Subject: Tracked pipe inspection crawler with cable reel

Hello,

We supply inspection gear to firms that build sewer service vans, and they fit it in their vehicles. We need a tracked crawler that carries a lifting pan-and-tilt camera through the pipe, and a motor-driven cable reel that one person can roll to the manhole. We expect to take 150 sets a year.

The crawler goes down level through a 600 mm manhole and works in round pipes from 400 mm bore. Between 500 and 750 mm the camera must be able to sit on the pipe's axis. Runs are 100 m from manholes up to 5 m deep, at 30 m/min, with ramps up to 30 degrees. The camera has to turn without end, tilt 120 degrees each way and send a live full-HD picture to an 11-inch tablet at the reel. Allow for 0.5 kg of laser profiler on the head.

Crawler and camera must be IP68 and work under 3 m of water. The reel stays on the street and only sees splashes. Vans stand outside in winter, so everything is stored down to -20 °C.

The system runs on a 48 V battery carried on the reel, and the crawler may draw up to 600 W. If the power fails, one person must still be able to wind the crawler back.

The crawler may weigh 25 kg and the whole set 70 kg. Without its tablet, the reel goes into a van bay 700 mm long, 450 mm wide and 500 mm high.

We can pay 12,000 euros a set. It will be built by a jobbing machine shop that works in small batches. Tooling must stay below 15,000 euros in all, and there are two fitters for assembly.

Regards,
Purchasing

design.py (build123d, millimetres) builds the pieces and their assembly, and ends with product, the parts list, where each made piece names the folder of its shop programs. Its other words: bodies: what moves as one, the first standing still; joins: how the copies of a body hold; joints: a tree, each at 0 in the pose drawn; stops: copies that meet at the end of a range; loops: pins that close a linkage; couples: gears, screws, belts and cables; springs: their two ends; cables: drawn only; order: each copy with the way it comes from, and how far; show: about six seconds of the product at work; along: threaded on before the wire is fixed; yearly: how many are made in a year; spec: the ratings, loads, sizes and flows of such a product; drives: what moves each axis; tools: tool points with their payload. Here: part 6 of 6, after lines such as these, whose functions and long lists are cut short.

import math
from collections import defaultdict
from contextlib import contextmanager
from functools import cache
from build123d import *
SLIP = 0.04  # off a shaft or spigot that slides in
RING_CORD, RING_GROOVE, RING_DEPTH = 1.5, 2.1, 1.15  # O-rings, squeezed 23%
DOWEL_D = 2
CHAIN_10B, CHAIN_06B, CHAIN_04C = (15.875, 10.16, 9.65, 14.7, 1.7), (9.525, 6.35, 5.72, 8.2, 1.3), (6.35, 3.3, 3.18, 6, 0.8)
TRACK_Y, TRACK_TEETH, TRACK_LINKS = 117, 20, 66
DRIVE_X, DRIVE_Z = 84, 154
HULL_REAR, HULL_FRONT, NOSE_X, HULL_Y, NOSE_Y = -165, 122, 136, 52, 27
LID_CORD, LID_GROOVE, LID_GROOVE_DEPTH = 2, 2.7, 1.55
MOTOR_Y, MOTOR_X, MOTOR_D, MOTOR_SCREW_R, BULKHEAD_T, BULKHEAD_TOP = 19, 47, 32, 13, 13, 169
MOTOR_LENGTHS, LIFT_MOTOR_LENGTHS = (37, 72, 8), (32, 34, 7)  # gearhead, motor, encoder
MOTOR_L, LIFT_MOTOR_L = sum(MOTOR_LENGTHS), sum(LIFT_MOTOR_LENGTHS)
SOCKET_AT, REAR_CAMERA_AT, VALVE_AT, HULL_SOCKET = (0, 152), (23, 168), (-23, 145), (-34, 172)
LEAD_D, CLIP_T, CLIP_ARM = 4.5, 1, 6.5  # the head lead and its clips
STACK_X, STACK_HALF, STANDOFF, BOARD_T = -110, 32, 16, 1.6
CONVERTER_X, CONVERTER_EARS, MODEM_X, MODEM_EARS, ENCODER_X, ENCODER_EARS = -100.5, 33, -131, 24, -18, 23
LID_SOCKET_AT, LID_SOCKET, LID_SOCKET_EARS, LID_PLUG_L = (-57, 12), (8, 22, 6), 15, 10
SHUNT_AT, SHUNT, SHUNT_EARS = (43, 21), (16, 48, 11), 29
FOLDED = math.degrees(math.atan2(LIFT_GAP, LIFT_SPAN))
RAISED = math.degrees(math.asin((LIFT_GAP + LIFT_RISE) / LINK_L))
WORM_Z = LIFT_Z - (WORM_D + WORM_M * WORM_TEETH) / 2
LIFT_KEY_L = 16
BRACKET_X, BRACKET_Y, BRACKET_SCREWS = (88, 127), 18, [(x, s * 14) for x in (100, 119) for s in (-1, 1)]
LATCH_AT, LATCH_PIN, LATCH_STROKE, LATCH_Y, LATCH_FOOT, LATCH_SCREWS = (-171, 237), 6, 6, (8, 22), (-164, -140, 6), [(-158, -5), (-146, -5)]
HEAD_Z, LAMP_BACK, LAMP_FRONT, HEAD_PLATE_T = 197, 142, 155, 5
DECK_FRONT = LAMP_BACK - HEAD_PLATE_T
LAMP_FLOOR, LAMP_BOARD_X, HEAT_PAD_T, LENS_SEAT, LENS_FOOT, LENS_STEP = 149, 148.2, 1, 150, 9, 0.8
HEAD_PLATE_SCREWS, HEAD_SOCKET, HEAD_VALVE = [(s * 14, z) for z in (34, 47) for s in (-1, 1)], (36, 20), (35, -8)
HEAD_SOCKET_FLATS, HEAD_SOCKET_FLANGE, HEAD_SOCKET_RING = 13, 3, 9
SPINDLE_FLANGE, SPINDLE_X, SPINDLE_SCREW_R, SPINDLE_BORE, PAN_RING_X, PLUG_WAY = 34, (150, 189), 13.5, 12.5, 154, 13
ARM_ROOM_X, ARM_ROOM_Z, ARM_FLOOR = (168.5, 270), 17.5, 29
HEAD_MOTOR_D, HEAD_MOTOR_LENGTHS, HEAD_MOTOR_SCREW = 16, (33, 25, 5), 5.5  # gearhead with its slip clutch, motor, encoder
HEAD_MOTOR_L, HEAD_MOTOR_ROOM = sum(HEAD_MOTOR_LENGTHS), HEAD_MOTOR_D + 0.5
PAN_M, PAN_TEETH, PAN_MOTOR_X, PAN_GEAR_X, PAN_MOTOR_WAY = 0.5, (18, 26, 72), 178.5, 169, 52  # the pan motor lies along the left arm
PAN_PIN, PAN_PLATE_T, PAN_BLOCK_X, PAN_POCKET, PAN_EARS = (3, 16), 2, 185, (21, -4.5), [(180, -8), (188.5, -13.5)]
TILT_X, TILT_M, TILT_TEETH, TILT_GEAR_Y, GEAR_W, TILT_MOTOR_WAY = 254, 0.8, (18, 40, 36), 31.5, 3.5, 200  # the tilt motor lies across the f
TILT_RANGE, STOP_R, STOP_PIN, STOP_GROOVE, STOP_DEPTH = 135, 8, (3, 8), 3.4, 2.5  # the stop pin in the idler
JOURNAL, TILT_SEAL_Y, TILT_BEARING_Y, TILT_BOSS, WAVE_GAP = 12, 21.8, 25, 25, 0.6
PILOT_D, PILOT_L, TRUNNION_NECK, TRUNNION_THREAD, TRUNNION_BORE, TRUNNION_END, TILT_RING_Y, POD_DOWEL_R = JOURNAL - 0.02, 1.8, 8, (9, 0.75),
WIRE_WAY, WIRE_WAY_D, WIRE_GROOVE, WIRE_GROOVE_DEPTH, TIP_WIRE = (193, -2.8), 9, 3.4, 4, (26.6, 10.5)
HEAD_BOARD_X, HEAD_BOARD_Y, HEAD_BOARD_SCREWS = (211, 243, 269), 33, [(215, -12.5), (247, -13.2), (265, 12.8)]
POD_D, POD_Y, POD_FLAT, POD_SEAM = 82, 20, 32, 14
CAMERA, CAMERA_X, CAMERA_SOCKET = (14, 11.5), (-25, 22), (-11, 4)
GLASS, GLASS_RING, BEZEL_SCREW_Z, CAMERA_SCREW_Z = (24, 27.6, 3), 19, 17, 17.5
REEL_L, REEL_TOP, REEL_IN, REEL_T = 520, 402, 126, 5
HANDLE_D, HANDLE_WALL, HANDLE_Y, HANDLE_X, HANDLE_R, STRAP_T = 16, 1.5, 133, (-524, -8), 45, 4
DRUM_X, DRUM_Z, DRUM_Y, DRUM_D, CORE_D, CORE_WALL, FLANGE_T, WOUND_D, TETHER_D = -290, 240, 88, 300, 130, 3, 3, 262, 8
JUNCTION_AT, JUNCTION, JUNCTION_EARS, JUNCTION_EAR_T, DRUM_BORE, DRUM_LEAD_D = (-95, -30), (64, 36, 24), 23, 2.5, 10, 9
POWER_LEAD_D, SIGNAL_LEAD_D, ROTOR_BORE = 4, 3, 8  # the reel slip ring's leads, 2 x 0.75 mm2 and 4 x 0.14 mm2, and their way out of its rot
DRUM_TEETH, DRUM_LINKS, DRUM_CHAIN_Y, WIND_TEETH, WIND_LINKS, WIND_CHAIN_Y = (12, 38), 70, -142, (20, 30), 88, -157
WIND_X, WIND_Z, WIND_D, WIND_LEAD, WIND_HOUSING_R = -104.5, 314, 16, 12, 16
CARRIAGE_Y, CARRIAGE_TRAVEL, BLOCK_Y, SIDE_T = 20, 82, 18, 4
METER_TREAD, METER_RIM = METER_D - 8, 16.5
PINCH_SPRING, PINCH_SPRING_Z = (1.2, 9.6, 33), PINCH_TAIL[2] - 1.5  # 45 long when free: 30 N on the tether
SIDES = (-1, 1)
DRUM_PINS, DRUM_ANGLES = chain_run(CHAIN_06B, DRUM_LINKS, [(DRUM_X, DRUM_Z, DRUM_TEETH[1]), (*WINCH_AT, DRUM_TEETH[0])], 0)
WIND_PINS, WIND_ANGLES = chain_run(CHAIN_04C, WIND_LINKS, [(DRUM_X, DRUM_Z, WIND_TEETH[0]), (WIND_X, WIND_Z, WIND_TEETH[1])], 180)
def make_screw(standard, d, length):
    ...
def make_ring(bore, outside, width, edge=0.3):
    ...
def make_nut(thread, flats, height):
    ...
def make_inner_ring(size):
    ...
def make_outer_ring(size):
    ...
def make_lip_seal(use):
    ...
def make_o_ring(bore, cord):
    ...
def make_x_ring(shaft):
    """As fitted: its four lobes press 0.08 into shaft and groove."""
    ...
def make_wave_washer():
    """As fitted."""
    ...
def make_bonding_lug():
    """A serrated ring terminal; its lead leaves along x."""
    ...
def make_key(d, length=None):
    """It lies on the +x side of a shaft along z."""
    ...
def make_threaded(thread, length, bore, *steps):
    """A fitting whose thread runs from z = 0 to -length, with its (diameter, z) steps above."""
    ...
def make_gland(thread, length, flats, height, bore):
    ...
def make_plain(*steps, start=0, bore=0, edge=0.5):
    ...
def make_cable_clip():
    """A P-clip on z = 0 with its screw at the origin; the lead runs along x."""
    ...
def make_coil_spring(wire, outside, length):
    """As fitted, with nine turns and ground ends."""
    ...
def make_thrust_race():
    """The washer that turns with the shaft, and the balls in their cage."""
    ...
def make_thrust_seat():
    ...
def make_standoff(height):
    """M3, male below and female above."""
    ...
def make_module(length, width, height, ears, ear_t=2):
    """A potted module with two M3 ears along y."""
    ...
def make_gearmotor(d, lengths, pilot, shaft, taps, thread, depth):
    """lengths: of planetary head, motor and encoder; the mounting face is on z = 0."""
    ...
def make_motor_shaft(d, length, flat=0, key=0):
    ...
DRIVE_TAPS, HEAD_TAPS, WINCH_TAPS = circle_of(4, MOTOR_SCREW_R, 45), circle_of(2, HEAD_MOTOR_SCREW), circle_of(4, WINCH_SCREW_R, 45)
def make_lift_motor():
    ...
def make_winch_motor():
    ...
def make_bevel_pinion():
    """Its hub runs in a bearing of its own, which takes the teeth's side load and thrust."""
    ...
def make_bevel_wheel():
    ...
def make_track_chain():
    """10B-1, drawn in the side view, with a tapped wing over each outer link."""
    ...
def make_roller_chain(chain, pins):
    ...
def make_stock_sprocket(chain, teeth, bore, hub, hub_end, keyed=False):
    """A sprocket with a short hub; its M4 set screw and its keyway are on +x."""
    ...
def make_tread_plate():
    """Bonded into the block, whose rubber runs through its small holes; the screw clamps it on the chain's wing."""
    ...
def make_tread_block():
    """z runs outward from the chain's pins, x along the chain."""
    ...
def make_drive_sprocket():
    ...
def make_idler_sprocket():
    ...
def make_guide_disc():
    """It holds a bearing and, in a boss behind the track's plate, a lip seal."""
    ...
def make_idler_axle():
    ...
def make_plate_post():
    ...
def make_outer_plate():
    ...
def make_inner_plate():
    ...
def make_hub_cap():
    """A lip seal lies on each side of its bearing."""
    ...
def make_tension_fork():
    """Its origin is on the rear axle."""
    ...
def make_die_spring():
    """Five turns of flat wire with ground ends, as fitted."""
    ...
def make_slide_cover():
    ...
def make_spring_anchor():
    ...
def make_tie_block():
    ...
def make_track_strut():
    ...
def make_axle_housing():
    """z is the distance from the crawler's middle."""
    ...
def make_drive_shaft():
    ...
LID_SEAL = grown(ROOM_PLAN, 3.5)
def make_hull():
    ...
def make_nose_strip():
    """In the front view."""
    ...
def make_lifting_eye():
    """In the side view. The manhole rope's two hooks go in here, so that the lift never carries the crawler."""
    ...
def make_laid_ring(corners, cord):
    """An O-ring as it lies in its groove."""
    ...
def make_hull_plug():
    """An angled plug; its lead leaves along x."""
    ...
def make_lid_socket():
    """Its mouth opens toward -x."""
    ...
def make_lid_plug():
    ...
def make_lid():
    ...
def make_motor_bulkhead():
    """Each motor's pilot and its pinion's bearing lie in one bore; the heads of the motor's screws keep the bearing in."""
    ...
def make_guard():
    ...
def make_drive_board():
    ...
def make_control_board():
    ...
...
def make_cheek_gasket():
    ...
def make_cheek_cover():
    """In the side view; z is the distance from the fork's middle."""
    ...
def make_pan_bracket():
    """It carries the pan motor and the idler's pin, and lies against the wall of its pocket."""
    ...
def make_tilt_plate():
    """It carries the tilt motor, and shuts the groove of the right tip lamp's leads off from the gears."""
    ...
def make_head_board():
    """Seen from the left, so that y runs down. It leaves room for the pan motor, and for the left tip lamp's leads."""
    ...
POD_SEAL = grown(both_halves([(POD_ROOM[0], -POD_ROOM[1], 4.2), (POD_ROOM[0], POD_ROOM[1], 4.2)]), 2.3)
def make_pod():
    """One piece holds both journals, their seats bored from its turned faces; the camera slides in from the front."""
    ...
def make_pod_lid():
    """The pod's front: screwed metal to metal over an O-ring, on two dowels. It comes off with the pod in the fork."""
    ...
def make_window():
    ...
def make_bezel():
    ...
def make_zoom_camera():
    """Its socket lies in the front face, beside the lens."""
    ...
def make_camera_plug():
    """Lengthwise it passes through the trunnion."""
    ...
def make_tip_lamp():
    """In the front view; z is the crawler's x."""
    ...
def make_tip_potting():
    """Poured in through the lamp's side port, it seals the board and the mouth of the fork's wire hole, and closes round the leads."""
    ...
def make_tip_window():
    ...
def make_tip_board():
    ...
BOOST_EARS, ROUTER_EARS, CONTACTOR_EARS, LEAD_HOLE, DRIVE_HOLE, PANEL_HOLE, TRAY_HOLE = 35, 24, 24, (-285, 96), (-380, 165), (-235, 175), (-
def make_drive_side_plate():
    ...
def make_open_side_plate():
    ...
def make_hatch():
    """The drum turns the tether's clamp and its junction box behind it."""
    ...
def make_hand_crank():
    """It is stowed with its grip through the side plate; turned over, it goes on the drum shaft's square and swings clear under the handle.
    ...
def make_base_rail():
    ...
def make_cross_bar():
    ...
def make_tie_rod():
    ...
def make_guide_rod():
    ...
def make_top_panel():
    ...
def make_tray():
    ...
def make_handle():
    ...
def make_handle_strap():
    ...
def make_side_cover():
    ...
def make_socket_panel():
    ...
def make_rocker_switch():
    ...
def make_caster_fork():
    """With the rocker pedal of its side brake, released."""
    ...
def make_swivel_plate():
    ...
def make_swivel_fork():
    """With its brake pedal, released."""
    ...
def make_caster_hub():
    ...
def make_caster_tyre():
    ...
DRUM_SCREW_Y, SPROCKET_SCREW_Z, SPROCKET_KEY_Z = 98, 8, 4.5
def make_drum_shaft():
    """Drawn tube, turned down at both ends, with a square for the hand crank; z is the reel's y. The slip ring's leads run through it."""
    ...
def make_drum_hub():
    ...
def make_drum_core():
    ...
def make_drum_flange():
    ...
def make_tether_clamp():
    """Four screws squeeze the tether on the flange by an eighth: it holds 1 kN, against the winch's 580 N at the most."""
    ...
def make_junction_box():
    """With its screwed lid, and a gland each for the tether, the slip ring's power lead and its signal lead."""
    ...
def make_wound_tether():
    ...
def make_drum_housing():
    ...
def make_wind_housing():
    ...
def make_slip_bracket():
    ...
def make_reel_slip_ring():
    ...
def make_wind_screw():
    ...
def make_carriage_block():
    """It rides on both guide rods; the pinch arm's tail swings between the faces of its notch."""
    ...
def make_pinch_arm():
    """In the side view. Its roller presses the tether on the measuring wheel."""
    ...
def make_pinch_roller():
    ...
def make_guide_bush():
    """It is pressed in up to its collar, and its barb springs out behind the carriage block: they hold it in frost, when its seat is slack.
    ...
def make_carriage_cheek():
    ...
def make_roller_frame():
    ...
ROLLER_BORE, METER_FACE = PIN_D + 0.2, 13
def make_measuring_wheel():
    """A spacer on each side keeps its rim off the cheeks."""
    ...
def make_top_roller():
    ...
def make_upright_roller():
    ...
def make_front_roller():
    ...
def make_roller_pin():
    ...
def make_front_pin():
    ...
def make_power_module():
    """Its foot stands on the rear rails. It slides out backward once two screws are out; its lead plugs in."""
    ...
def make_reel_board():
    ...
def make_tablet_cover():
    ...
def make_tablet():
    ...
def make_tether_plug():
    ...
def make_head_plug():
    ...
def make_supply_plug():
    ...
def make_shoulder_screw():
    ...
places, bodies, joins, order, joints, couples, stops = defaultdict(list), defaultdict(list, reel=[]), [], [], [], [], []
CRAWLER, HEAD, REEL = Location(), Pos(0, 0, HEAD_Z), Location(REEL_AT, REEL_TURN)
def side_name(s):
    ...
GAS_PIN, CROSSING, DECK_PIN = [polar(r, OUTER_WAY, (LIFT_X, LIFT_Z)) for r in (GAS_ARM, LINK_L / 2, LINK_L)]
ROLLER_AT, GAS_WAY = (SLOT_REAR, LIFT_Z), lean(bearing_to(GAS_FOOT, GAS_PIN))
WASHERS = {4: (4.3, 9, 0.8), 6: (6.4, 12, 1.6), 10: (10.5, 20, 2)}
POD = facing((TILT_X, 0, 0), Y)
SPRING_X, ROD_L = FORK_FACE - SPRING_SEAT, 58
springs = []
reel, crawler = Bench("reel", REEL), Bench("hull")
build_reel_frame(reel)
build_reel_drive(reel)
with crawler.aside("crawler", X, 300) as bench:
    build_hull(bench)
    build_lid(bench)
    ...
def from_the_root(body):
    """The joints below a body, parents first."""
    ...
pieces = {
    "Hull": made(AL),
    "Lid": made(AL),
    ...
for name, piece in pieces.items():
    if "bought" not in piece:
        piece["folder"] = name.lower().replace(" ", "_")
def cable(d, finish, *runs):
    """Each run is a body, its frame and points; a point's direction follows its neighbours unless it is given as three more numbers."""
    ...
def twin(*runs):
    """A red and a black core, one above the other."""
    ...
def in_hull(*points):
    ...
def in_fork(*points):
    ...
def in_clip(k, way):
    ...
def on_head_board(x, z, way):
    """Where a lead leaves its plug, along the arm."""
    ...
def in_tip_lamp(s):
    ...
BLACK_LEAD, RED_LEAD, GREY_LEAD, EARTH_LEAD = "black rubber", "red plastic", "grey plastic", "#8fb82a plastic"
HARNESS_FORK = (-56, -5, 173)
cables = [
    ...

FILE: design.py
    cable(2.4, RED_LEAD, in_hull((*HARNESS_FORK, -1, 0, 0), (-65, -1, 163, 0, 0.2, -1), (-66, 0, 155), (-75, -2, 146.5, -1, -0.2, -0.1), (CONVERTER_X + 18.5, -3, 146, -1, 0, 0))),
    cable(2, GREY_LEAD, in_hull((LID_SOCKET_AT[0] + 6, LID_SOCKET_AT[1] + 4, 180, 0, 1, 0), (-44, 23, 180, 1, 0, 0), (-35, 22.5, 180.5, 1, -0.2, 0), (ENCODER_X - 10, 19, 181, 0.6, -1, 0))),
    cable(2, RED_LEAD, in_hull((LID_SOCKET_AT[0] - 4, LID_SOCKET_AT[1] + 4, 181, 0, 1, 0), (-50, 28, 181, 1, 0, 0), (-20, 24, 176), (-2, 8, 175), (BRACKET_X[0] - LIFT_MOTOR_L, 3, WORM_Z, 1, 0, 0))),
    cable(2.4, RED_LEAD, in_hull((LID_SOCKET_AT[0] - 8, LID_SOCKET_AT[1] + 4, 181, 0, 1, 0), (-50, 32, 181, 1, 0, 0), (-10, 32, 180), (SHUNT_AT[0] - SHUNT[1] / 2, SHUNT_AT[1] + 5, 177, 1, 0, 0))),
    # the head lead, with a plug at each end: clipped to the left eye and the left links, 29 mm and more from the track
    cable(LEAD_D, BLACK_LEAD, in_hull((HULL_SOCKET[0] + 24, HULL_Y + 14, HULL_SOCKET[1], 1, 0, 0)), in_clip(0, -1), in_hull((DRIVE_X, 60, 187, 1, 0, 0), (108, 59, 201, 0, -0.3, 1)), in_clip(1, -1), in_clip(2, -1),
          ("outer links", CRAWLER, (-10, 60, 212, -1, 0, 0), (-31, 49, 229, 0, -0.55, 0.85), (-10, 38, 246, 1, 0, 0)), in_clip(3, 1), ("deck", HEAD, (DECK_FRONT - HEAD_SOCKET_FLANGE - 29, *HEAD_SOCKET, 1, 0, 0))),
    # in the lamp housing: socket, lamp board, slip ring
    cable(1.6, GREY_LEAD, ("deck", HEAD, (LAMP_BACK, *HEAD_SOCKET, 1, -1, 1), (144.5, 27, 30), (145.4, 16, 34, 0, -1, 0))),

    cable(2, GREY_LEAD, ("deck", HEAD, (145.4, -6, 30, 0, 0, -1), (143.8, -3, 16), (144.5, 0, 6), (PAN_RING_X, 0, 0, 1, 0, 0))),
    # in the fork: slip ring, board, pan and tilt motors, tilt slip ring, camera, tip lamps
    cable(2, GREY_LEAD, in_fork((PAN_RING_X + 30.5, 0, 0, 1, 0, 0), (192, 8, -2, 0, 1, -0.1), (192, 28, -3, 0, 1, 0), (200, 36.5, -3.5, 1, 0, -0.1), on_head_board(221, -8.2, 1))),
    *twin(in_fork((PAN_MOTOR_X + HEAD_MOTOR_L, 36, 10.5, 1, 0, 0), on_head_board(248.5, 11, 1))),
    *twin(in_fork((TILT_MOTOR_AT[0], HEAD_MOTOR_L - ARM_FLOOR, TILT_MOTOR_AT[1], 0, 1, 0), (206, 38.2, -7.5, 1, 0, 0), (228, 38.4, -5.5, 1, 0, 0), on_head_board(235, -5.3, 1))),
    *[cable(0.8, GREY_LEAD, in_fork((TILT_X, TILT_RING_Y + 11.3, s * 0.5, 0, 1, 0), (TILT_X + 2, 35.5, s * 1.5), on_head_board(260.5, s * 3.5, 1))) for s in SIDES],
    cable(1, GREY_LEAD, ("pod", HEAD * POD, (0, 0, TILT_RING_Y, 0, 0, -1), (0, 0, 16, 0, 0, -1), (3.8, 0, 12.25, 1, 0, 0), (20, CAMERA_SOCKET[0] + 1, 12.25, 1, 0, 0),
                         (CAMERA_X[1] + 1.8, CAMERA_SOCKET[0], CAMERA_SOCKET[1] + 3.5, 0, 0, -1))),
    *twin(in_fork(on_head_board(259, -11.3, 1), (264, 32, -11.1, 0, -1, 0), (264.3, 29.5, -11, 0.2, -1, 0), (GROOVE_END, TIP_WIRE[0], -TIP_WIRE[1], 1, 0, 0)), in_tip_lamp(1)),
    *twin(in_fork(on_head_board(234.5, -13.3, -1), (228, 38.4, -13, -1, 0, 0), (202, 38, -14, -1, 0, 0), (192, 36, -7), (190.5, 28, -3.5, 0, -1, 0), (191.5, -22, -2.5, 0, -1, 0), (193.6, -27, 3, 0.2, 0, 1),
                  (195.4, -27, 12, 0.2, 0, 1), (199.5, -27, GROOVE_Z, 1, 0, 0), (257, -27, GROOVE_Z, 1, 0, 0), (264, -26.8, 12.9, 1, 0, -0.6)), in_tip_lamp(-1)),
]

SHOW_RUN = 400
TRACK_TURN = SHOW_RUN / (CHAIN_10B[0] * TRACK_TEETH) * 360
DRUM_TURN = SHOW_RUN / (math.pi * WOUND_D) * 360


def run_to(share):
    return {"travel": share * SHOW_RUN, "left track": share * TRACK_TURN, "right track": share * TRACK_TURN, "drum": share * DRUM_TURN, "measuring wheel": share * SHOW_RUN / (math.pi * (METER_TREAD + TETHER_D)) * 360}


def copies(name, piece):
    return [place * piece for place in places[name]]


if __name__ == "__main__":
    assembly = Compound(children=[
        places["Hull"][0] * make_hull(),  # Hull-1
        places["Lid"][0] * make_lid(),  # Lid-1
        places["Motor bulkhead"][0] * make_motor_bulkhead(),  # Motor bulkhead-1
        places["Guard"][0] * make_guard(),  # Guard-1
        *copies("Nose strip", make_nose_strip()),  # Nose strip
        *copies("Lifting eye", make_lifting_eye()),  # Lifting eye
        *copies("Axle housing", make_axle_housing()),  # Axle housing
        *copies("Drive shaft", make_drive_shaft()),  # Drive shaft
        *copies("Track strut", make_track_strut()),  # Track strut
        places["Drive board"][0] * make_drive_board(),  # Drive board-1
        places["Control board"][0] * make_control_board(),  # Control board-1
        *copies("Inner plate", make_inner_plate()),  # Inner plate
        *copies("Outer plate", make_outer_plate()),  # Outer plate
        *copies("Drive sprocket", make_drive_sprocket()),  # Drive sprocket
        *copies("Idler sprocket", make_idler_sprocket()),  # Idler sprocket
        *copies("Guide disc", make_guide_disc()),  # Guide disc
        *copies("Idler axle", make_idler_axle()),  # Idler axle
        *copies("Plate post", make_plate_post()),  # Plate post
        *copies("Hub cap", make_hub_cap()),  # Hub cap
        *copies("Tension fork", make_tension_fork()),  # Tension fork
        *copies("Slide cover", make_slide_cover()),  # Slide cover
        *copies("Spring anchor", make_spring_anchor()),  # Spring anchor
        *copies("Tie block", make_tie_block()),  # Tie block
        *copies("Tread plate", make_tread_plate()),  # Tread plate
        *copies("Tread block", make_tread_block()),  # Tread block
        places["Worm"][0] * make_worm(),  # Worm-1
        places["Worm bush"][0] * make_worm_bush(),  # Worm bush-1
        places["Worm bracket"][0] * make_worm_bracket(),  # Worm bracket-1
        places["Lift shaft"][0] * make_lift_shaft(),  # Lift shaft-1
        *copies("Shaft bush", make_shaft_bush()),  # Shaft bush
        *copies("Outer link", make_outer_link()),  # Outer link
        *copies("Inner link", make_inner_link()),  # Inner link
        *copies("Long pin", make_long_pin()),  # Long pin
        places["Short pin"][0] * make_short_pin(),  # Short pin-1
        *copies("Roller stub", make_roller_stub()),  # Roller stub
        *copies("Pivot bush", make_pivot_bush()),  # Pivot bush
        *copies("Pivot sleeve", make_pivot_sleeve()),  # Pivot sleeve
        *copies("Slide rail", make_slide_rail()),  # Slide rail
        places["Strut lug"][0] * make_strut_lug(),  # Strut lug-1
        places["Strut pin"][0] * make_strut_pin(),  # Strut pin-1
        places["Deck"][0] * make_deck(),  # Deck-1
        places["Deck cover"][0] * make_deck_cover(),  # Deck cover-1
        places["Tail arm"][0] * make_tail_arm(),  # Tail arm-1
        places["Head plate"][0] * make_head_plate(),  # Head plate-1
        places["Lamp heat pad"][0] * make_lamp_heat_pad(),  # Lamp heat pad-1
        places["Lamp housing"][0] * make_lamp_housing(),  # Lamp housing-1
        places["Lamp board"][0] * make_lamp_board(),  # Lamp board-1
        places["Head spindle"][0] * make_head_spindle(),  # Head spindle-1
        places["Fork hub"][0] * make_fork_hub(),  # Fork hub-1
        places["Pan gear"][0] * make_pan_gear(),  # Pan gear-1
        places["Pan pinion"][0] * make_pan_pinion(),  # Pan pinion-1
        places["Tilt pinion"][0] * make_tilt_pinion(),  # Tilt pinion-1
        places["Tilt idler"][0] * make_tilt_idler(),  # Tilt idler-1
        places["Tilt gear"][0] * make_tilt_gear(),  # Tilt gear-1
        places["Trunnion"][0] * make_trunnion(),  # Trunnion-1
        places["Fork"][0] * make_fork(),  # Fork-1
        *copies("Cheek gasket", make_cheek_gasket()),  # Cheek gasket
        *copies("Cheek cover", make_cheek_cover()),  # Cheek cover
        places["Pan motor bracket"][0] * make_pan_bracket(),  # Pan motor bracket-1
        places["Tilt motor plate"][0] * make_tilt_plate(),  # Tilt motor plate-1
        places["Head board"][0] * make_head_board(),  # Head board-1
        places["Pod"][0] * make_pod(),  # Pod-1
        places["Pod lid"][0] * make_pod_lid(),  # Pod lid-1
        places["Pan idler"][0] * make_pan_idler(),  # Pan idler-1
        places["Bezel"][0] * make_bezel(),  # Bezel-1
        *copies("Tip lamp", make_tip_lamp()),  # Tip lamp
        *copies("Tip window", make_tip_window()),  # Tip window
        *copies("Tip board", make_tip_board()),  # Tip board
        places["Drive side plate"][0] * make_drive_side_plate(),  # Drive side plate-1
        places["Open side plate"][0] * make_open_side_plate(),  # Open side plate-1
        *copies("Base rail", make_base_rail()),  # Base rail
        *copies("Cross bar", make_cross_bar()),  # Cross bar
        places["Tie rod"][0] * make_tie_rod(),  # Tie rod-1
        *copies("Guide rod", make_guide_rod()),  # Guide rod
        places["Top panel"][0] * make_top_panel(),  # Top panel-1
        places["Tray"][0] * make_tray(),  # Tray-1
        places["Handle"][0] * make_handle(),  # Handle-1
        *copies("Handle strap", make_handle_strap()),  # Handle strap
        places["Side cover"][0] * make_side_cover(),  # Side cover-1
        places["Socket panel"][0] * make_socket_panel(),  # Socket panel-1
        places["Drum shaft"][0] * make_drum_shaft(),  # Drum shaft-1
        *copies("Drum hub", make_drum_hub()),  # Drum hub
        places["Drum core"][0] * make_drum_core(),  # Drum core-1
        *copies("Drum flange", make_drum_flange()),  # Drum flange
        *copies("Drum housing", make_drum_housing()),  # Drum housing
        *copies("Wind housing", make_wind_housing()),  # Wind housing
        places["Slip ring bracket"][0] * make_slip_bracket(),  # Slip ring bracket-1
        places["Carriage block"][0] * make_carriage_block(),  # Carriage block-1
        *copies("Guide bush", make_guide_bush()),  # Guide bush
        *copies("Carriage cheek", make_carriage_cheek()),  # Carriage cheek
        places["Pinch arm"][0] * make_pinch_arm(),  # Pinch arm-1
        places["Pinch roller"][0] * make_pinch_roller(),  # Pinch roller-1
        places["Roller frame"][0] * make_roller_frame(),  # Roller frame-1
        places["Measuring wheel"][0] * make_measuring_wheel(),  # Measuring wheel-1
        places["Top roller"][0] * make_top_roller(),  # Top roller-1
        *copies("Upright roller", make_upright_roller()),  # Upright roller
        places["Front roller"][0] * make_front_roller(),  # Front roller-1
        *copies("Roller pin", make_roller_pin()),  # Roller pin
        places["Front pin"][0] * make_front_pin(),  # Front pin-1
        places["Reel board"][0] * make_reel_board(),  # Reel board-1
        places["Tether clamp"][0] * make_tether_clamp(),  # Tether clamp-1
        places["Hatch"][0] * make_hatch(),  # Hatch-1
        places["Latch post"][0] * make_latch_post(),  # Latch post-1
        *copies("Drive gearmotor", make_gearmotor(MOTOR_D, MOTOR_LENGTHS, (15.95, 2), 6, DRIVE_TAPS, 3, 6)),  # Drive gearmotor
        *copies("Drive motor shaft", make_motor_shaft(6, 22, 19.5)),  # Drive motor shaft
        places["Lift gearmotor"][0] * make_lift_motor(),  # Lift gearmotor-1
        places["Lift motor shaft"][0] * make_motor_shaft(6, 16, 9),  # Lift motor shaft-1
        *copies("Head gearmotor", make_gearmotor(HEAD_MOTOR_D, HEAD_MOTOR_LENGTHS, (5.95, 1), 3, HEAD_TAPS, 2, 4)),  # Head gearmotor
        *copies("Head motor shaft", make_motor_shaft(3, 9.5, 7)),  # Head motor shaft
        places["Winch gearmotor"][0] * make_winch_motor(),  # Winch gearmotor-1
        places["Winch motor shaft"][0] * make_motor_shaft(12, 28, key=-DRUM_CHAIN_Y - REEL_IN + SPROCKET_KEY_Z),  # Winch motor shaft-1
        places["Brake release knob"][0] * make_plain((6, 28), (22, 40), start=-7, edge=1),  # Brake release knob-1
        places["Hand crank"][0] * make_hand_crank(),  # Hand crank-1
        places["Thumb screw"][0] * make_plain((6, 0), (24, 5), start=-30),  # Thumb screw-1
        places["Latch body"][0] * make_latch_body(),  # Latch body-1
        places["Latch pin"][0] * make_latch_pin(),  # Latch pin-1
        *copies("Bevel pinion", make_bevel_pinion()),  # Bevel pinion
        *copies("Bevel wheel", make_bevel_wheel()),  # Bevel wheel
        places["Worm wheel"][0] * make_worm_wheel(),  # Worm wheel-1
        *copies("Key 4", make_key(12)),  # Key 4
        places["Lift key"][0] * make_key(12, LIFT_KEY_L),  # Lift key-1
        places["Key 6"][0] * make_key(20),  # Key 6-1
        *copies("Key 8", make_key(25)),  # Key 8
        *copies("Thrust race", make_thrust_race()),  # Thrust race
        *copies("Thrust seat", make_thrust_seat()),  # Thrust seat
        *copies("Tread screw", make_screw("ISO7380-2", 4, 6)),  # Tread screw
        *copies("Head plate sealing screw", make_screw("ISO10642", 4, 14)),  # Head plate sealing screw
        *copies("Spindle sealing screw", make_screw("ISO4762", 3, 8)),  # Spindle sealing screw
        *copies("Tip potting", make_tip_potting()),  # Tip potting
        *copies("Track chain", make_track_chain()),  # Track chain
        *copies("Die spring", make_die_spring()),  # Die spring
        *copies("Tension rod", make_plain((10, 0), start=-ROD_L)),  # Tension rod
        *copies("Tension nut", make_nut(10, 16, 5)),  # Tension nut
        *copies("Caster nut", make_nut(6, 10, 5.2)),  # Caster nut
        *copies("Bonding nut", make_nut(4, 7, 3.2)),  # Bonding nut
        *copies("Bonding lug", make_bonding_lug()),  # Bonding lug
        *copies("Washer M3", make_ring(3.2, 9, 0.8, 0)),  # Washer M3
        *copies("Washer M4", make_ring(*WASHERS[4], 0)),  # Washer M4
        *copies("Washer M6", make_ring(*WASHERS[6], 0)),  # Washer M6
        *copies("Washer M10", make_ring(*WASHERS[10], 0)),  # Washer M10
        places["Idler pin"][0] * make_plain((4, 16), edge=0.4),  # Idler pin-1
        places["Pan pin"][0] * make_plain(PAN_PIN, edge=0.3),  # Pan pin-1
        *copies("Pod dowel", make_plain((DOWEL_D, 8), edge=0.2)),  # Pod dowel
        places["Gear dowel"][0] * make_plain((DOWEL_D, 6), edge=0.2),  # Gear dowel-1
        places["Wave washer"][0] * make_wave_washer(),  # Wave washer-1
        places["Stop pin"][0] * make_plain(STOP_PIN, edge=0.3),  # Stop pin-1
        places["Pinch pin"][0] * make_plain((6, 32), edge=0.6),  # Pinch pin-1
        places["Pinch spring"][0] * make_coil_spring(*PINCH_SPRING),  # Pinch spring-1
        *copies("Wheel spacer", make_ring(ROLLER_BORE, 14, BLOCK_Y - METER_FACE - 0.5, 0)),  # Wheel spacer
        *copies("Magnet", make_plain((6, 3), edge=0.2)),  # Magnet
        *copies("Axle seal", make_lip_seal("axle")),  # Axle seal
        *copies("Idler seal", make_lip_seal("idler")),  # Idler seal
        *copies("Cap seal", make_lip_seal("cap")),  # Cap seal
        *copies("Lift seal", make_lip_seal("lift")),  # Lift seal
        *copies("Lift inner seal", make_lip_seal("lift inner")),  # Lift inner seal
        places["Pan seal"][0] * make_x_ring(PAN_JOURNAL),  # Pan seal-1
        *copies("Tilt seal", make_x_ring(JOURNAL)),  # Tilt seal
        *copies("Axle O-ring", make_o_ring(35.5, RING_CORD)),  # Axle O-ring
        places["Hub O-ring"][0] * make_o_ring(36.5, RING_CORD),  # Hub O-ring-1
        places["Spindle O-ring"][0] * make_o_ring(SPINDLE_RING_D, RING_CORD),  # Spindle O-ring-1
        places["Window O-ring"][0] * make_o_ring(GLASS_RING, RING_CORD),  # Window O-ring-1
        *copies("Lens O-ring", make_o_ring(LENS_FOOT, 1)),  # Lens O-ring
        places["Socket O-ring"][0] * make_o_ring(HEAD_SOCKET_RING, 1),  # Socket O-ring-1
        places["Trunnion O-ring"][0] * make_o_ring(TRUNNION_NECK, 1),  # Trunnion O-ring-1
        places["Gear O-ring"][0] * make_o_ring(10, 1),  # Gear O-ring-1
        places["Pod O-ring"][0] * make_laid_ring(POD_SEAL, RING_CORD),  # Pod O-ring-1
        places["Lamp O-ring"][0] * make_laid_ring(LAMP_SEAL, RING_CORD),  # Lamp O-ring-1
        places["Lid seal"][0] * make_laid_ring(LID_SEAL, LID_CORD),  # Lid seal-1
        *copies("Gas strut barrel", make_gas_barrel()),  # Gas strut barrel
        *copies("Gas strut rod", make_gas_rod()),  # Gas strut rod
        places["Hull converter"][0] * make_module(37, 58, 13, CONVERTER_EARS),  # Hull converter-1
        places["Shunt regulator"][0] * make_module(*SHUNT, SHUNT_EARS),  # Shunt regulator-1
        places["Tether modem"][0] * make_module(20, 40, 10, MODEM_EARS),  # Tether modem-1
        places["Video encoder"][0] * make_module(38, 38, 6, ENCODER_EARS),  # Video encoder-1
        *copies("Standoff", make_standoff(STANDOFF)),  # Standoff
        *copies("Board spacer", make_ring(2.2, 4, HEAD_BOARD_Y - ARM_FLOOR, 0)),  # Board spacer
        places["Tether socket"][0] * make_threaded(20, 12, 8, (28, 5), (22, 17)),  # Tether socket-1
        places["Tether plug"][0] * make_tether_plug(),  # Tether plug-1
        places["Rear camera"][0] * make_threaded(12, 12, 0, (17, 12), (11, 13)),  # Rear camera-1
        places["Fill valve"][0] * make_threaded(8, 8, 0, (13, 4), (9, 16)),  # Fill valve-1
        *copies("Grommet", make_plain((19.08, 0), (23, 1.5), start=-REEL_T, bore=16)),  # Grommet
        places["Cable gland"][0] * make_gland(12, 8, 15, 22, 6),  # Cable gland-1
        places["Hull socket"][0] * make_threaded(12, 21, 0, (16, 2)),  # Hull socket-1
        places["Hull plug"][0] * make_hull_plug(),  # Hull plug-1
        places["Lid socket"][0] * make_lid_socket(),  # Lid socket-1
        places["Lid plug"][0] * make_lid_plug(),  # Lid plug-1
        places["Head socket"][0] * make_head_socket(),  # Head socket-1
        places["Head plug"][0] * make_head_plug(),  # Head plug-1
        places["Head valve"][0] * make_threaded(5, 5, 0, (8, 3), (6, 10)),  # Head valve-1
        *copies("Cable clip", make_cable_clip()),  # Cable clip
        *copies("Lamp lens", make_lamp_lens()),  # Lamp lens
        places["Window"][0] * make_window(),  # Window-1
        places["Zoom camera"][0] * make_zoom_camera(),  # Zoom camera-1
        places["Camera plug"][0] * make_camera_plug(),  # Camera plug-1
        places["Spindle nut"][0] * make_ring(20, 26, 4),  # Spindle nut-1
        places["Head slip ring"][0] * make_ring(5.1, SPINDLE_BORE - 0.1, 27),  # Head slip ring-1
        places["Head slip ring rotor"][0] * make_plain((5, 27.1), (8, 30.5), start=2, edge=0.3),  # Head slip ring rotor-1
        places["Tilt slip ring"][0] * make_ring(2.6, TRUNNION_BORE - 0.1, 10),  # Tilt slip ring-1
        places["Tilt slip ring rotor"][0] * make_plain((2.5, 10.1), (4, 11.3), start=1, edge=0.2),  # Tilt slip ring rotor-1
        *copies("Caster fork", make_caster_fork()),  # Caster fork
        *copies("Caster hub", make_caster_hub()),  # Caster hub
        *copies("Caster tyre", make_caster_tyre()),  # Caster tyre
        *copies("Swivel caster plate", make_swivel_plate()),  # Swivel caster plate
        *copies("Swivel caster fork", make_swivel_fork()),  # Swivel caster fork
        *copies("Swivel caster hub", make_caster_hub()),  # Swivel caster hub
        *copies("Swivel caster tyre", make_caster_tyre()),  # Swivel caster tyre
        places["Tether"][0] * make_wound_tether(),  # Tether-1
        places["Junction box"][0] * make_junction_box(),  # Junction box-1
        places["Shaft plug"][0] * make_plain((DRUM_BORE + 0.09, 0), (13, 1), start=-8),  # Shaft plug-1
        places["Wind screw"][0] * make_wind_screw(),  # Wind screw-1
        places["Wind nut"][0] * make_ring(WIND_D + 1, 26 - SLIP, 2 * BLOCK_Y),  # Wind nut-1
        places["Drum sprocket"][0] * make_stock_sprocket(CHAIN_06B, DRUM_TEETH[1], 20, 34, 11.5, keyed=True),  # Drum sprocket-1
        places["Winch sprocket"][0] * make_stock_sprocket(CHAIN_06B, DRUM_TEETH[0], 12, 25, 12, keyed=True),  # Winch sprocket-1
        places["Take-off sprocket"][0] * make_stock_sprocket(CHAIN_04C, WIND_TEETH[0], 20, 32, 12),  # Take-off sprocket-1
        places["Wind sprocket"][0] * make_stock_sprocket(CHAIN_04C, WIND_TEETH[1], 10, 22, 12),  # Wind sprocket-1
        places["Drum chain"][0] * make_roller_chain(CHAIN_06B, DRUM_PINS),  # Drum chain-1
        places["Wind chain"][0] * make_roller_chain(CHAIN_04C, WIND_PINS),  # Wind chain-1
        *copies("Shoulder screw", make_shoulder_screw()),  # Shoulder screw
        places["Payout sensor"][0] * make_threaded(8, 8, 0, (12, 3), (8, 9)),  # Payout sensor-1
        places["Reel slip ring"][0] * make_reel_slip_ring(),  # Reel slip ring-1
        places["Reel slip ring rotor"][0] * make_plain((10 - SLIP, 21.5), start=-14, bore=ROTOR_BORE),  # Reel slip ring rotor-1
        places["Power module"][0] * make_power_module(),  # Power module-1
        places["Boost converter"][0] * make_module(117, 61, 13, BOOST_EARS),  # Boost converter-1
        places["Insulation monitor"][0] * make_module(60, 40, 13, ROUTER_EARS),  # Insulation monitor-1
        places["Reel modem"][0] * make_module(60, 40, 13, ROUTER_EARS),  # Reel modem-1
        places["Contactor"][0] * make_module(26, 40, 30, CONTACTOR_EARS),  # Contactor-1
        places["Main switch"][0] * make_rocker_switch(),  # Main switch-1
        places["Supply socket"][0] * make_threaded(16, 10, 8, (19, 2), (16, 9)),  # Supply socket-1
        places["Socket nut"][0] * make_nut(16, 19, 3),  # Socket nut-1
        places["Supply plug"][0] * make_supply_plug(),  # Supply plug-1
        places["Stop button"][0] * make_threaded(22, 32, 0, (29, 8), (18, 14), (38, 26)),  # Stop button-1
        places["Stop button nut"][0] * make_nut(22, 27, 5),  # Stop button nut-1
        places["Reset button"][0] * make_threaded(12, 16, 0, (14, 1.5), (9, 3.5)),  # Reset button-1
        places["Reset button nut"][0] * make_nut(12, 14, 2),  # Reset button nut-1
        *copies("Tube plug", make_plain((HANDLE_D - 2 * HANDLE_WALL + 0.09, 0), (HANDLE_D, 3), start=-12, edge=1)),  # Tube plug
        places["Tablet cover"][0] * make_tablet_cover(),  # Tablet cover-1
        places["Tablet"][0] * make_tablet(),  # Tablet-1
        *copies("6900 inner ring", make_inner_ring("6900")),  # 6900 inner ring
        *copies("6900 outer ring", make_outer_ring("6900")),  # 6900 outer ring
        *copies("6801 inner ring", make_inner_ring("6801")),  # 6801 inner ring
        *copies("6801 outer ring", make_outer_ring("6801")),  # 6801 outer ring
        *copies("6001 inner ring", make_inner_ring("6001")),  # 6001 inner ring
        *copies("6001 outer ring", make_outer_ring("6001")),  # 6001 outer ring
        *copies("6002 inner ring", make_inner_ring("6002")),  # 6002 inner ring
        *copies("6002 outer ring", make_outer_ring("6002")),  # 6002 outer ring
        *copies("6804 inner ring", make_inner_ring("6804")),  # 6804 inner ring
        *copies("6804 outer ring", make_outer_ring("6804")),  # 6804 outer ring
        *copies("6004 inner ring", make_inner_ring("6004")),  # 6004 inner ring
        *copies("6004 outer ring", make_outer_ring("6004")),  # 6004 outer ring
        *copies("Countersunk screw M2x5", make_screw("ISO10642", 2, 5)),  # Countersunk screw M2x5

        *copies("Countersunk screw M2x6", make_screw("ISO10642", 2, 6)),  # Countersunk screw M2x6
        *copies("Countersunk screw M2.5x8", make_screw("ISO10642", 2.5, 8)),  # Countersunk screw M2.5x8
        *copies("Countersunk screw M3x8", make_screw("ISO10642", 3, 8)),  # Countersunk screw M3x8
        *copies("Countersunk screw M4x12", make_screw("ISO10642", 4, 12)),  # Countersunk screw M4x12
        *copies("Countersunk screw M4x16", make_screw("ISO10642", 4, 16)),  # Countersunk screw M4x16
        *copies("Countersunk screw M5x16", make_screw("ISO10642", 5, 16)),  # Countersunk screw M5x16
        *copies("Countersunk screw M6x12", make_screw("ISO10642", 6, 12)),  # Countersunk screw M6x12
        *copies("Countersunk screw M6x16", make_screw("ISO10642", 6, 16)),  # Countersunk screw M6x16
        places["Set screw M2x2"][0] * make_screw("ISO4026", 2, 2),  # Set screw M2x2-1
        *copies("Set screw M2x3", make_screw("ISO4026", 2, 3)),  # Set screw M2x3
        places["Set screw M2.5x3"][0] * make_screw("ISO4026", 2.5, 3),  # Set screw M2.5x3-1
        places["Set screw M3x3"][0] * make_screw("ISO4026", 3, 3),  # Set screw M3x3-1
        places["Set screw M4x4"][0] * make_screw("ISO4026", 4, 4),  # Set screw M4x4-1
        *copies("Set screw M4x5", make_screw("ISO4026", 4, 5)),  # Set screw M4x5
        *copies("Set screw M4x6", make_screw("ISO4026", 4, 6)),  # Set screw M4x6
        *copies("Set screw M4x10", make_screw("ISO4026", 4, 10)),  # Set screw M4x10
        *copies("Set screw M6x6", make_screw("ISO4026", 6, 6)),  # Set screw M6x6
        places["Set screw M12x10"][0] * make_screw("ISO4026", 12, 10),  # Set screw M12x10-1
        *copies("Cap screw M2x5", make_screw("ISO4762", 2, 5)),  # Cap screw M2x5
        *copies("Cap screw M2x6", make_screw("ISO4762", 2, 6)),  # Cap screw M2x6
        *copies("Cap screw M2x8", make_screw("ISO4762", 2, 8)),  # Cap screw M2x8
        *copies("Cap screw M2x10", make_screw("ISO4762", 2, 10)),  # Cap screw M2x10
        *copies("Cap screw M2.5x10", make_screw("ISO4762", 2.5, 10)),  # Cap screw M2.5x10
        *copies("Cap screw M2.5x12", make_screw("ISO4762", 2.5, 12)),  # Cap screw M2.5x12
        *copies("Cap screw M2.5x14", make_screw("ISO4762", 2.5, 14)),  # Cap screw M2.5x14
        *copies("Cap screw M2.5x16", make_screw("ISO4762", 2.5, 16)),  # Cap screw M2.5x16
        *copies("Cap screw M3x5", make_screw("ISO4762", 3, 5)),  # Cap screw M3x5
        *copies("Cap screw M3x6", make_screw("ISO4762", 3, 6)),  # Cap screw M3x6
        *copies("Cap screw M3x8", make_screw("ISO4762", 3, 8)),  # Cap screw M3x8
        *copies("Cap screw M3x25", make_screw("ISO4762", 3, 25)),  # Cap screw M3x25
        *copies("Cap screw M4x10", make_screw("ISO4762", 4, 10)),  # Cap screw M4x10
        *copies("Cap screw M4x12", make_screw("ISO4762", 4, 12)),  # Cap screw M4x12
        *copies("Cap screw M4x25", make_screw("ISO4762", 4, 25)),  # Cap screw M4x25
        *copies("Cap screw M4x40", make_screw("ISO4762", 4, 40)),  # Cap screw M4x40
        *copies("Cap screw M5x55", make_screw("ISO4762", 5, 55)),  # Cap screw M5x55
        *copies("Cap screw M6x12", make_screw("ISO4762", 6, 12)),  # Cap screw M6x12
        *copies("Cap screw M6x14", make_screw("ISO4762", 6, 14)),  # Cap screw M6x14
        *copies("Cap screw M6x40", make_screw("ISO4762", 6, 40)),  # Cap screw M6x40
        *copies("Cap screw M6x60", make_screw("ISO4762", 6, 60)),  # Cap screw M6x60
        *copies("Button screw M2.5x5", make_screw("ISO7380", 2.5, 5)),  # Button screw M2.5x5
        *copies("Button screw M3x4", make_screw("ISO7380", 3, 4)),  # Button screw M3x4
        *copies("Button screw M3x6", make_screw("ISO7380", 3, 6)),  # Button screw M3x6
        *copies("Button screw M3x8", make_screw("ISO7380", 3, 8)),  # Button screw M3x8
        *copies("Button screw M3x10", make_screw("ISO7380", 3, 10)),  # Button screw M3x10
        *copies("Button screw M3x18", make_screw("ISO7380", 3, 18)),  # Button screw M3x18
        *copies("Button screw M3x22", make_screw("ISO7380", 3, 22)),  # Button screw M3x22
        *copies("Button screw M4x6", make_screw("ISO7380", 4, 6)),  # Button screw M4x6
        *copies("Button screw M4x8", make_screw("ISO7380", 4, 8)),  # Button screw M4x8
        *copies("Button screw M4x12", make_screw("ISO7380", 4, 12)),  # Button screw M4x12
        *copies("Button screw M4x14", make_screw("ISO7380", 4, 14)),  # Button screw M4x14
        *copies("Button screw M4x22", make_screw("ISO7380", 4, 22)),  # Button screw M4x22
        *copies("Button screw M5x12", make_screw("ISO7380", 5, 12)),  # Button screw M5x12
        *copies("Button screw M5x16", make_screw("ISO7380", 5, 16)),  # Button screw M5x16
        *copies("Button screw M6x16", make_screw("ISO7380", 6, 16)),  # Button screw M6x16
    ])

product = {
    "name": "Tracked CCTV pipe inspection crawler robot with cable reel",
    "yearly": 150,
    "pieces": pieces,
    "bodies": dict(bodies),
    "joins": joins,
    "joints": from_the_root("reel"),
    "stops": stops,
    "loops": [{"between": ["hull", "inner links"], "type": "slot", "along": [1, 0, 0], "at": [ROLLER_AT[0], 0, ROLLER_AT[1]], "axis": [0, 1, 0]},
              {"between": ["deck", "outer links"], "type": "slot", "along": [1, 0, 0], "at": [DECK_PIN[0], 0, DECK_PIN[1]], "axis": [0, 1, 0]},
              {"between": ["strut rods", "outer links"], "at": [GAS_PIN[0], 0, GAS_PIN[1]], "axis": [0, 1, 0]}],
    "couples": couples,
    "springs": springs,
    "cables": cables,
    "drives": [
        # 0.108 N m x 35 at 78% x 2 at 95%, and twice that at the bridge's 8.2 A; 104 of its 110 rpm are 33 m/min
        *[{"joint": f"{side_name(s)} track", "by": [f"Drive gearmotor-{k + 1}", f"Drive motor shaft-{k + 1}"], "rated": 5.5, "peak": 11, "speed": 624, "brake": False} for k, s in enumerate(SIDES)],
        # 0.016 N m x 100 at 60% x 28 at 38%: a greased worm (friction 0.13) between ball thrust bearings, which holds the load
        {"joint": "lift", "by": ["Lift gearmotor-1", "Lift motor shaft-1"], "rated": 10, "peak": 15, "speed": 7, "brake": False},
        # 0.3 N m at 22 rpm from the gearmotor, whose clutch slips at 0.5; x 4 for the pan and x 2 for the tilt, at 85%
        {"joint": "pan", "by": ["Head gearmotor-2", "Head motor shaft-2"], "rated": 1.0, "peak": 1.7, "speed": 33, "brake": False},
        {"joint": "tilt", "by": ["Head gearmotor-1", "Head motor shaft-1"], "rated": 0.5, "peak": 0.85, "speed": 40, "brake": False},
        # 0.5 N m x 16 x 38 / 12 at 80%
        {"joint": "drum", "by": ["Winch gearmotor-1", "Winch motor shaft-1"], "rated": 20, "peak": 40, "speed": 456, "brake": True},
    ],
    "tools": [{"on": "Bezel-1", "at": [TILT_X + POD_FLAT, 0, HEAD_Z], "payload_kg": 0.5}],
    "order": order,
    "show": [{"move": {"lift latch": LATCH_STROKE}, "seconds": 0.3}, {"move": run_to(0.6), "seconds": 1.3}, {"move": {"lift": round(RAISED - FOLDED, 2)}, "seconds": 1.5}, {"light": True, "seconds": 0.3}, {"move": {"tilt": 90}, "seconds": 0.7},
             {"move": {"pan": 360}, "seconds": 1.6}, {"move": {"tilt": -60}, "seconds": 0.7}, {"move": {**run_to(1), "tilt": 0, "lift": 0}, "seconds": 1.5}],
    # IP68 holds for crawler and camera; the reel stays above ground and is only splash-proof
    "spec": {"grams": 62000, "volts": 48, "watts": 600, "ip": 68},
}
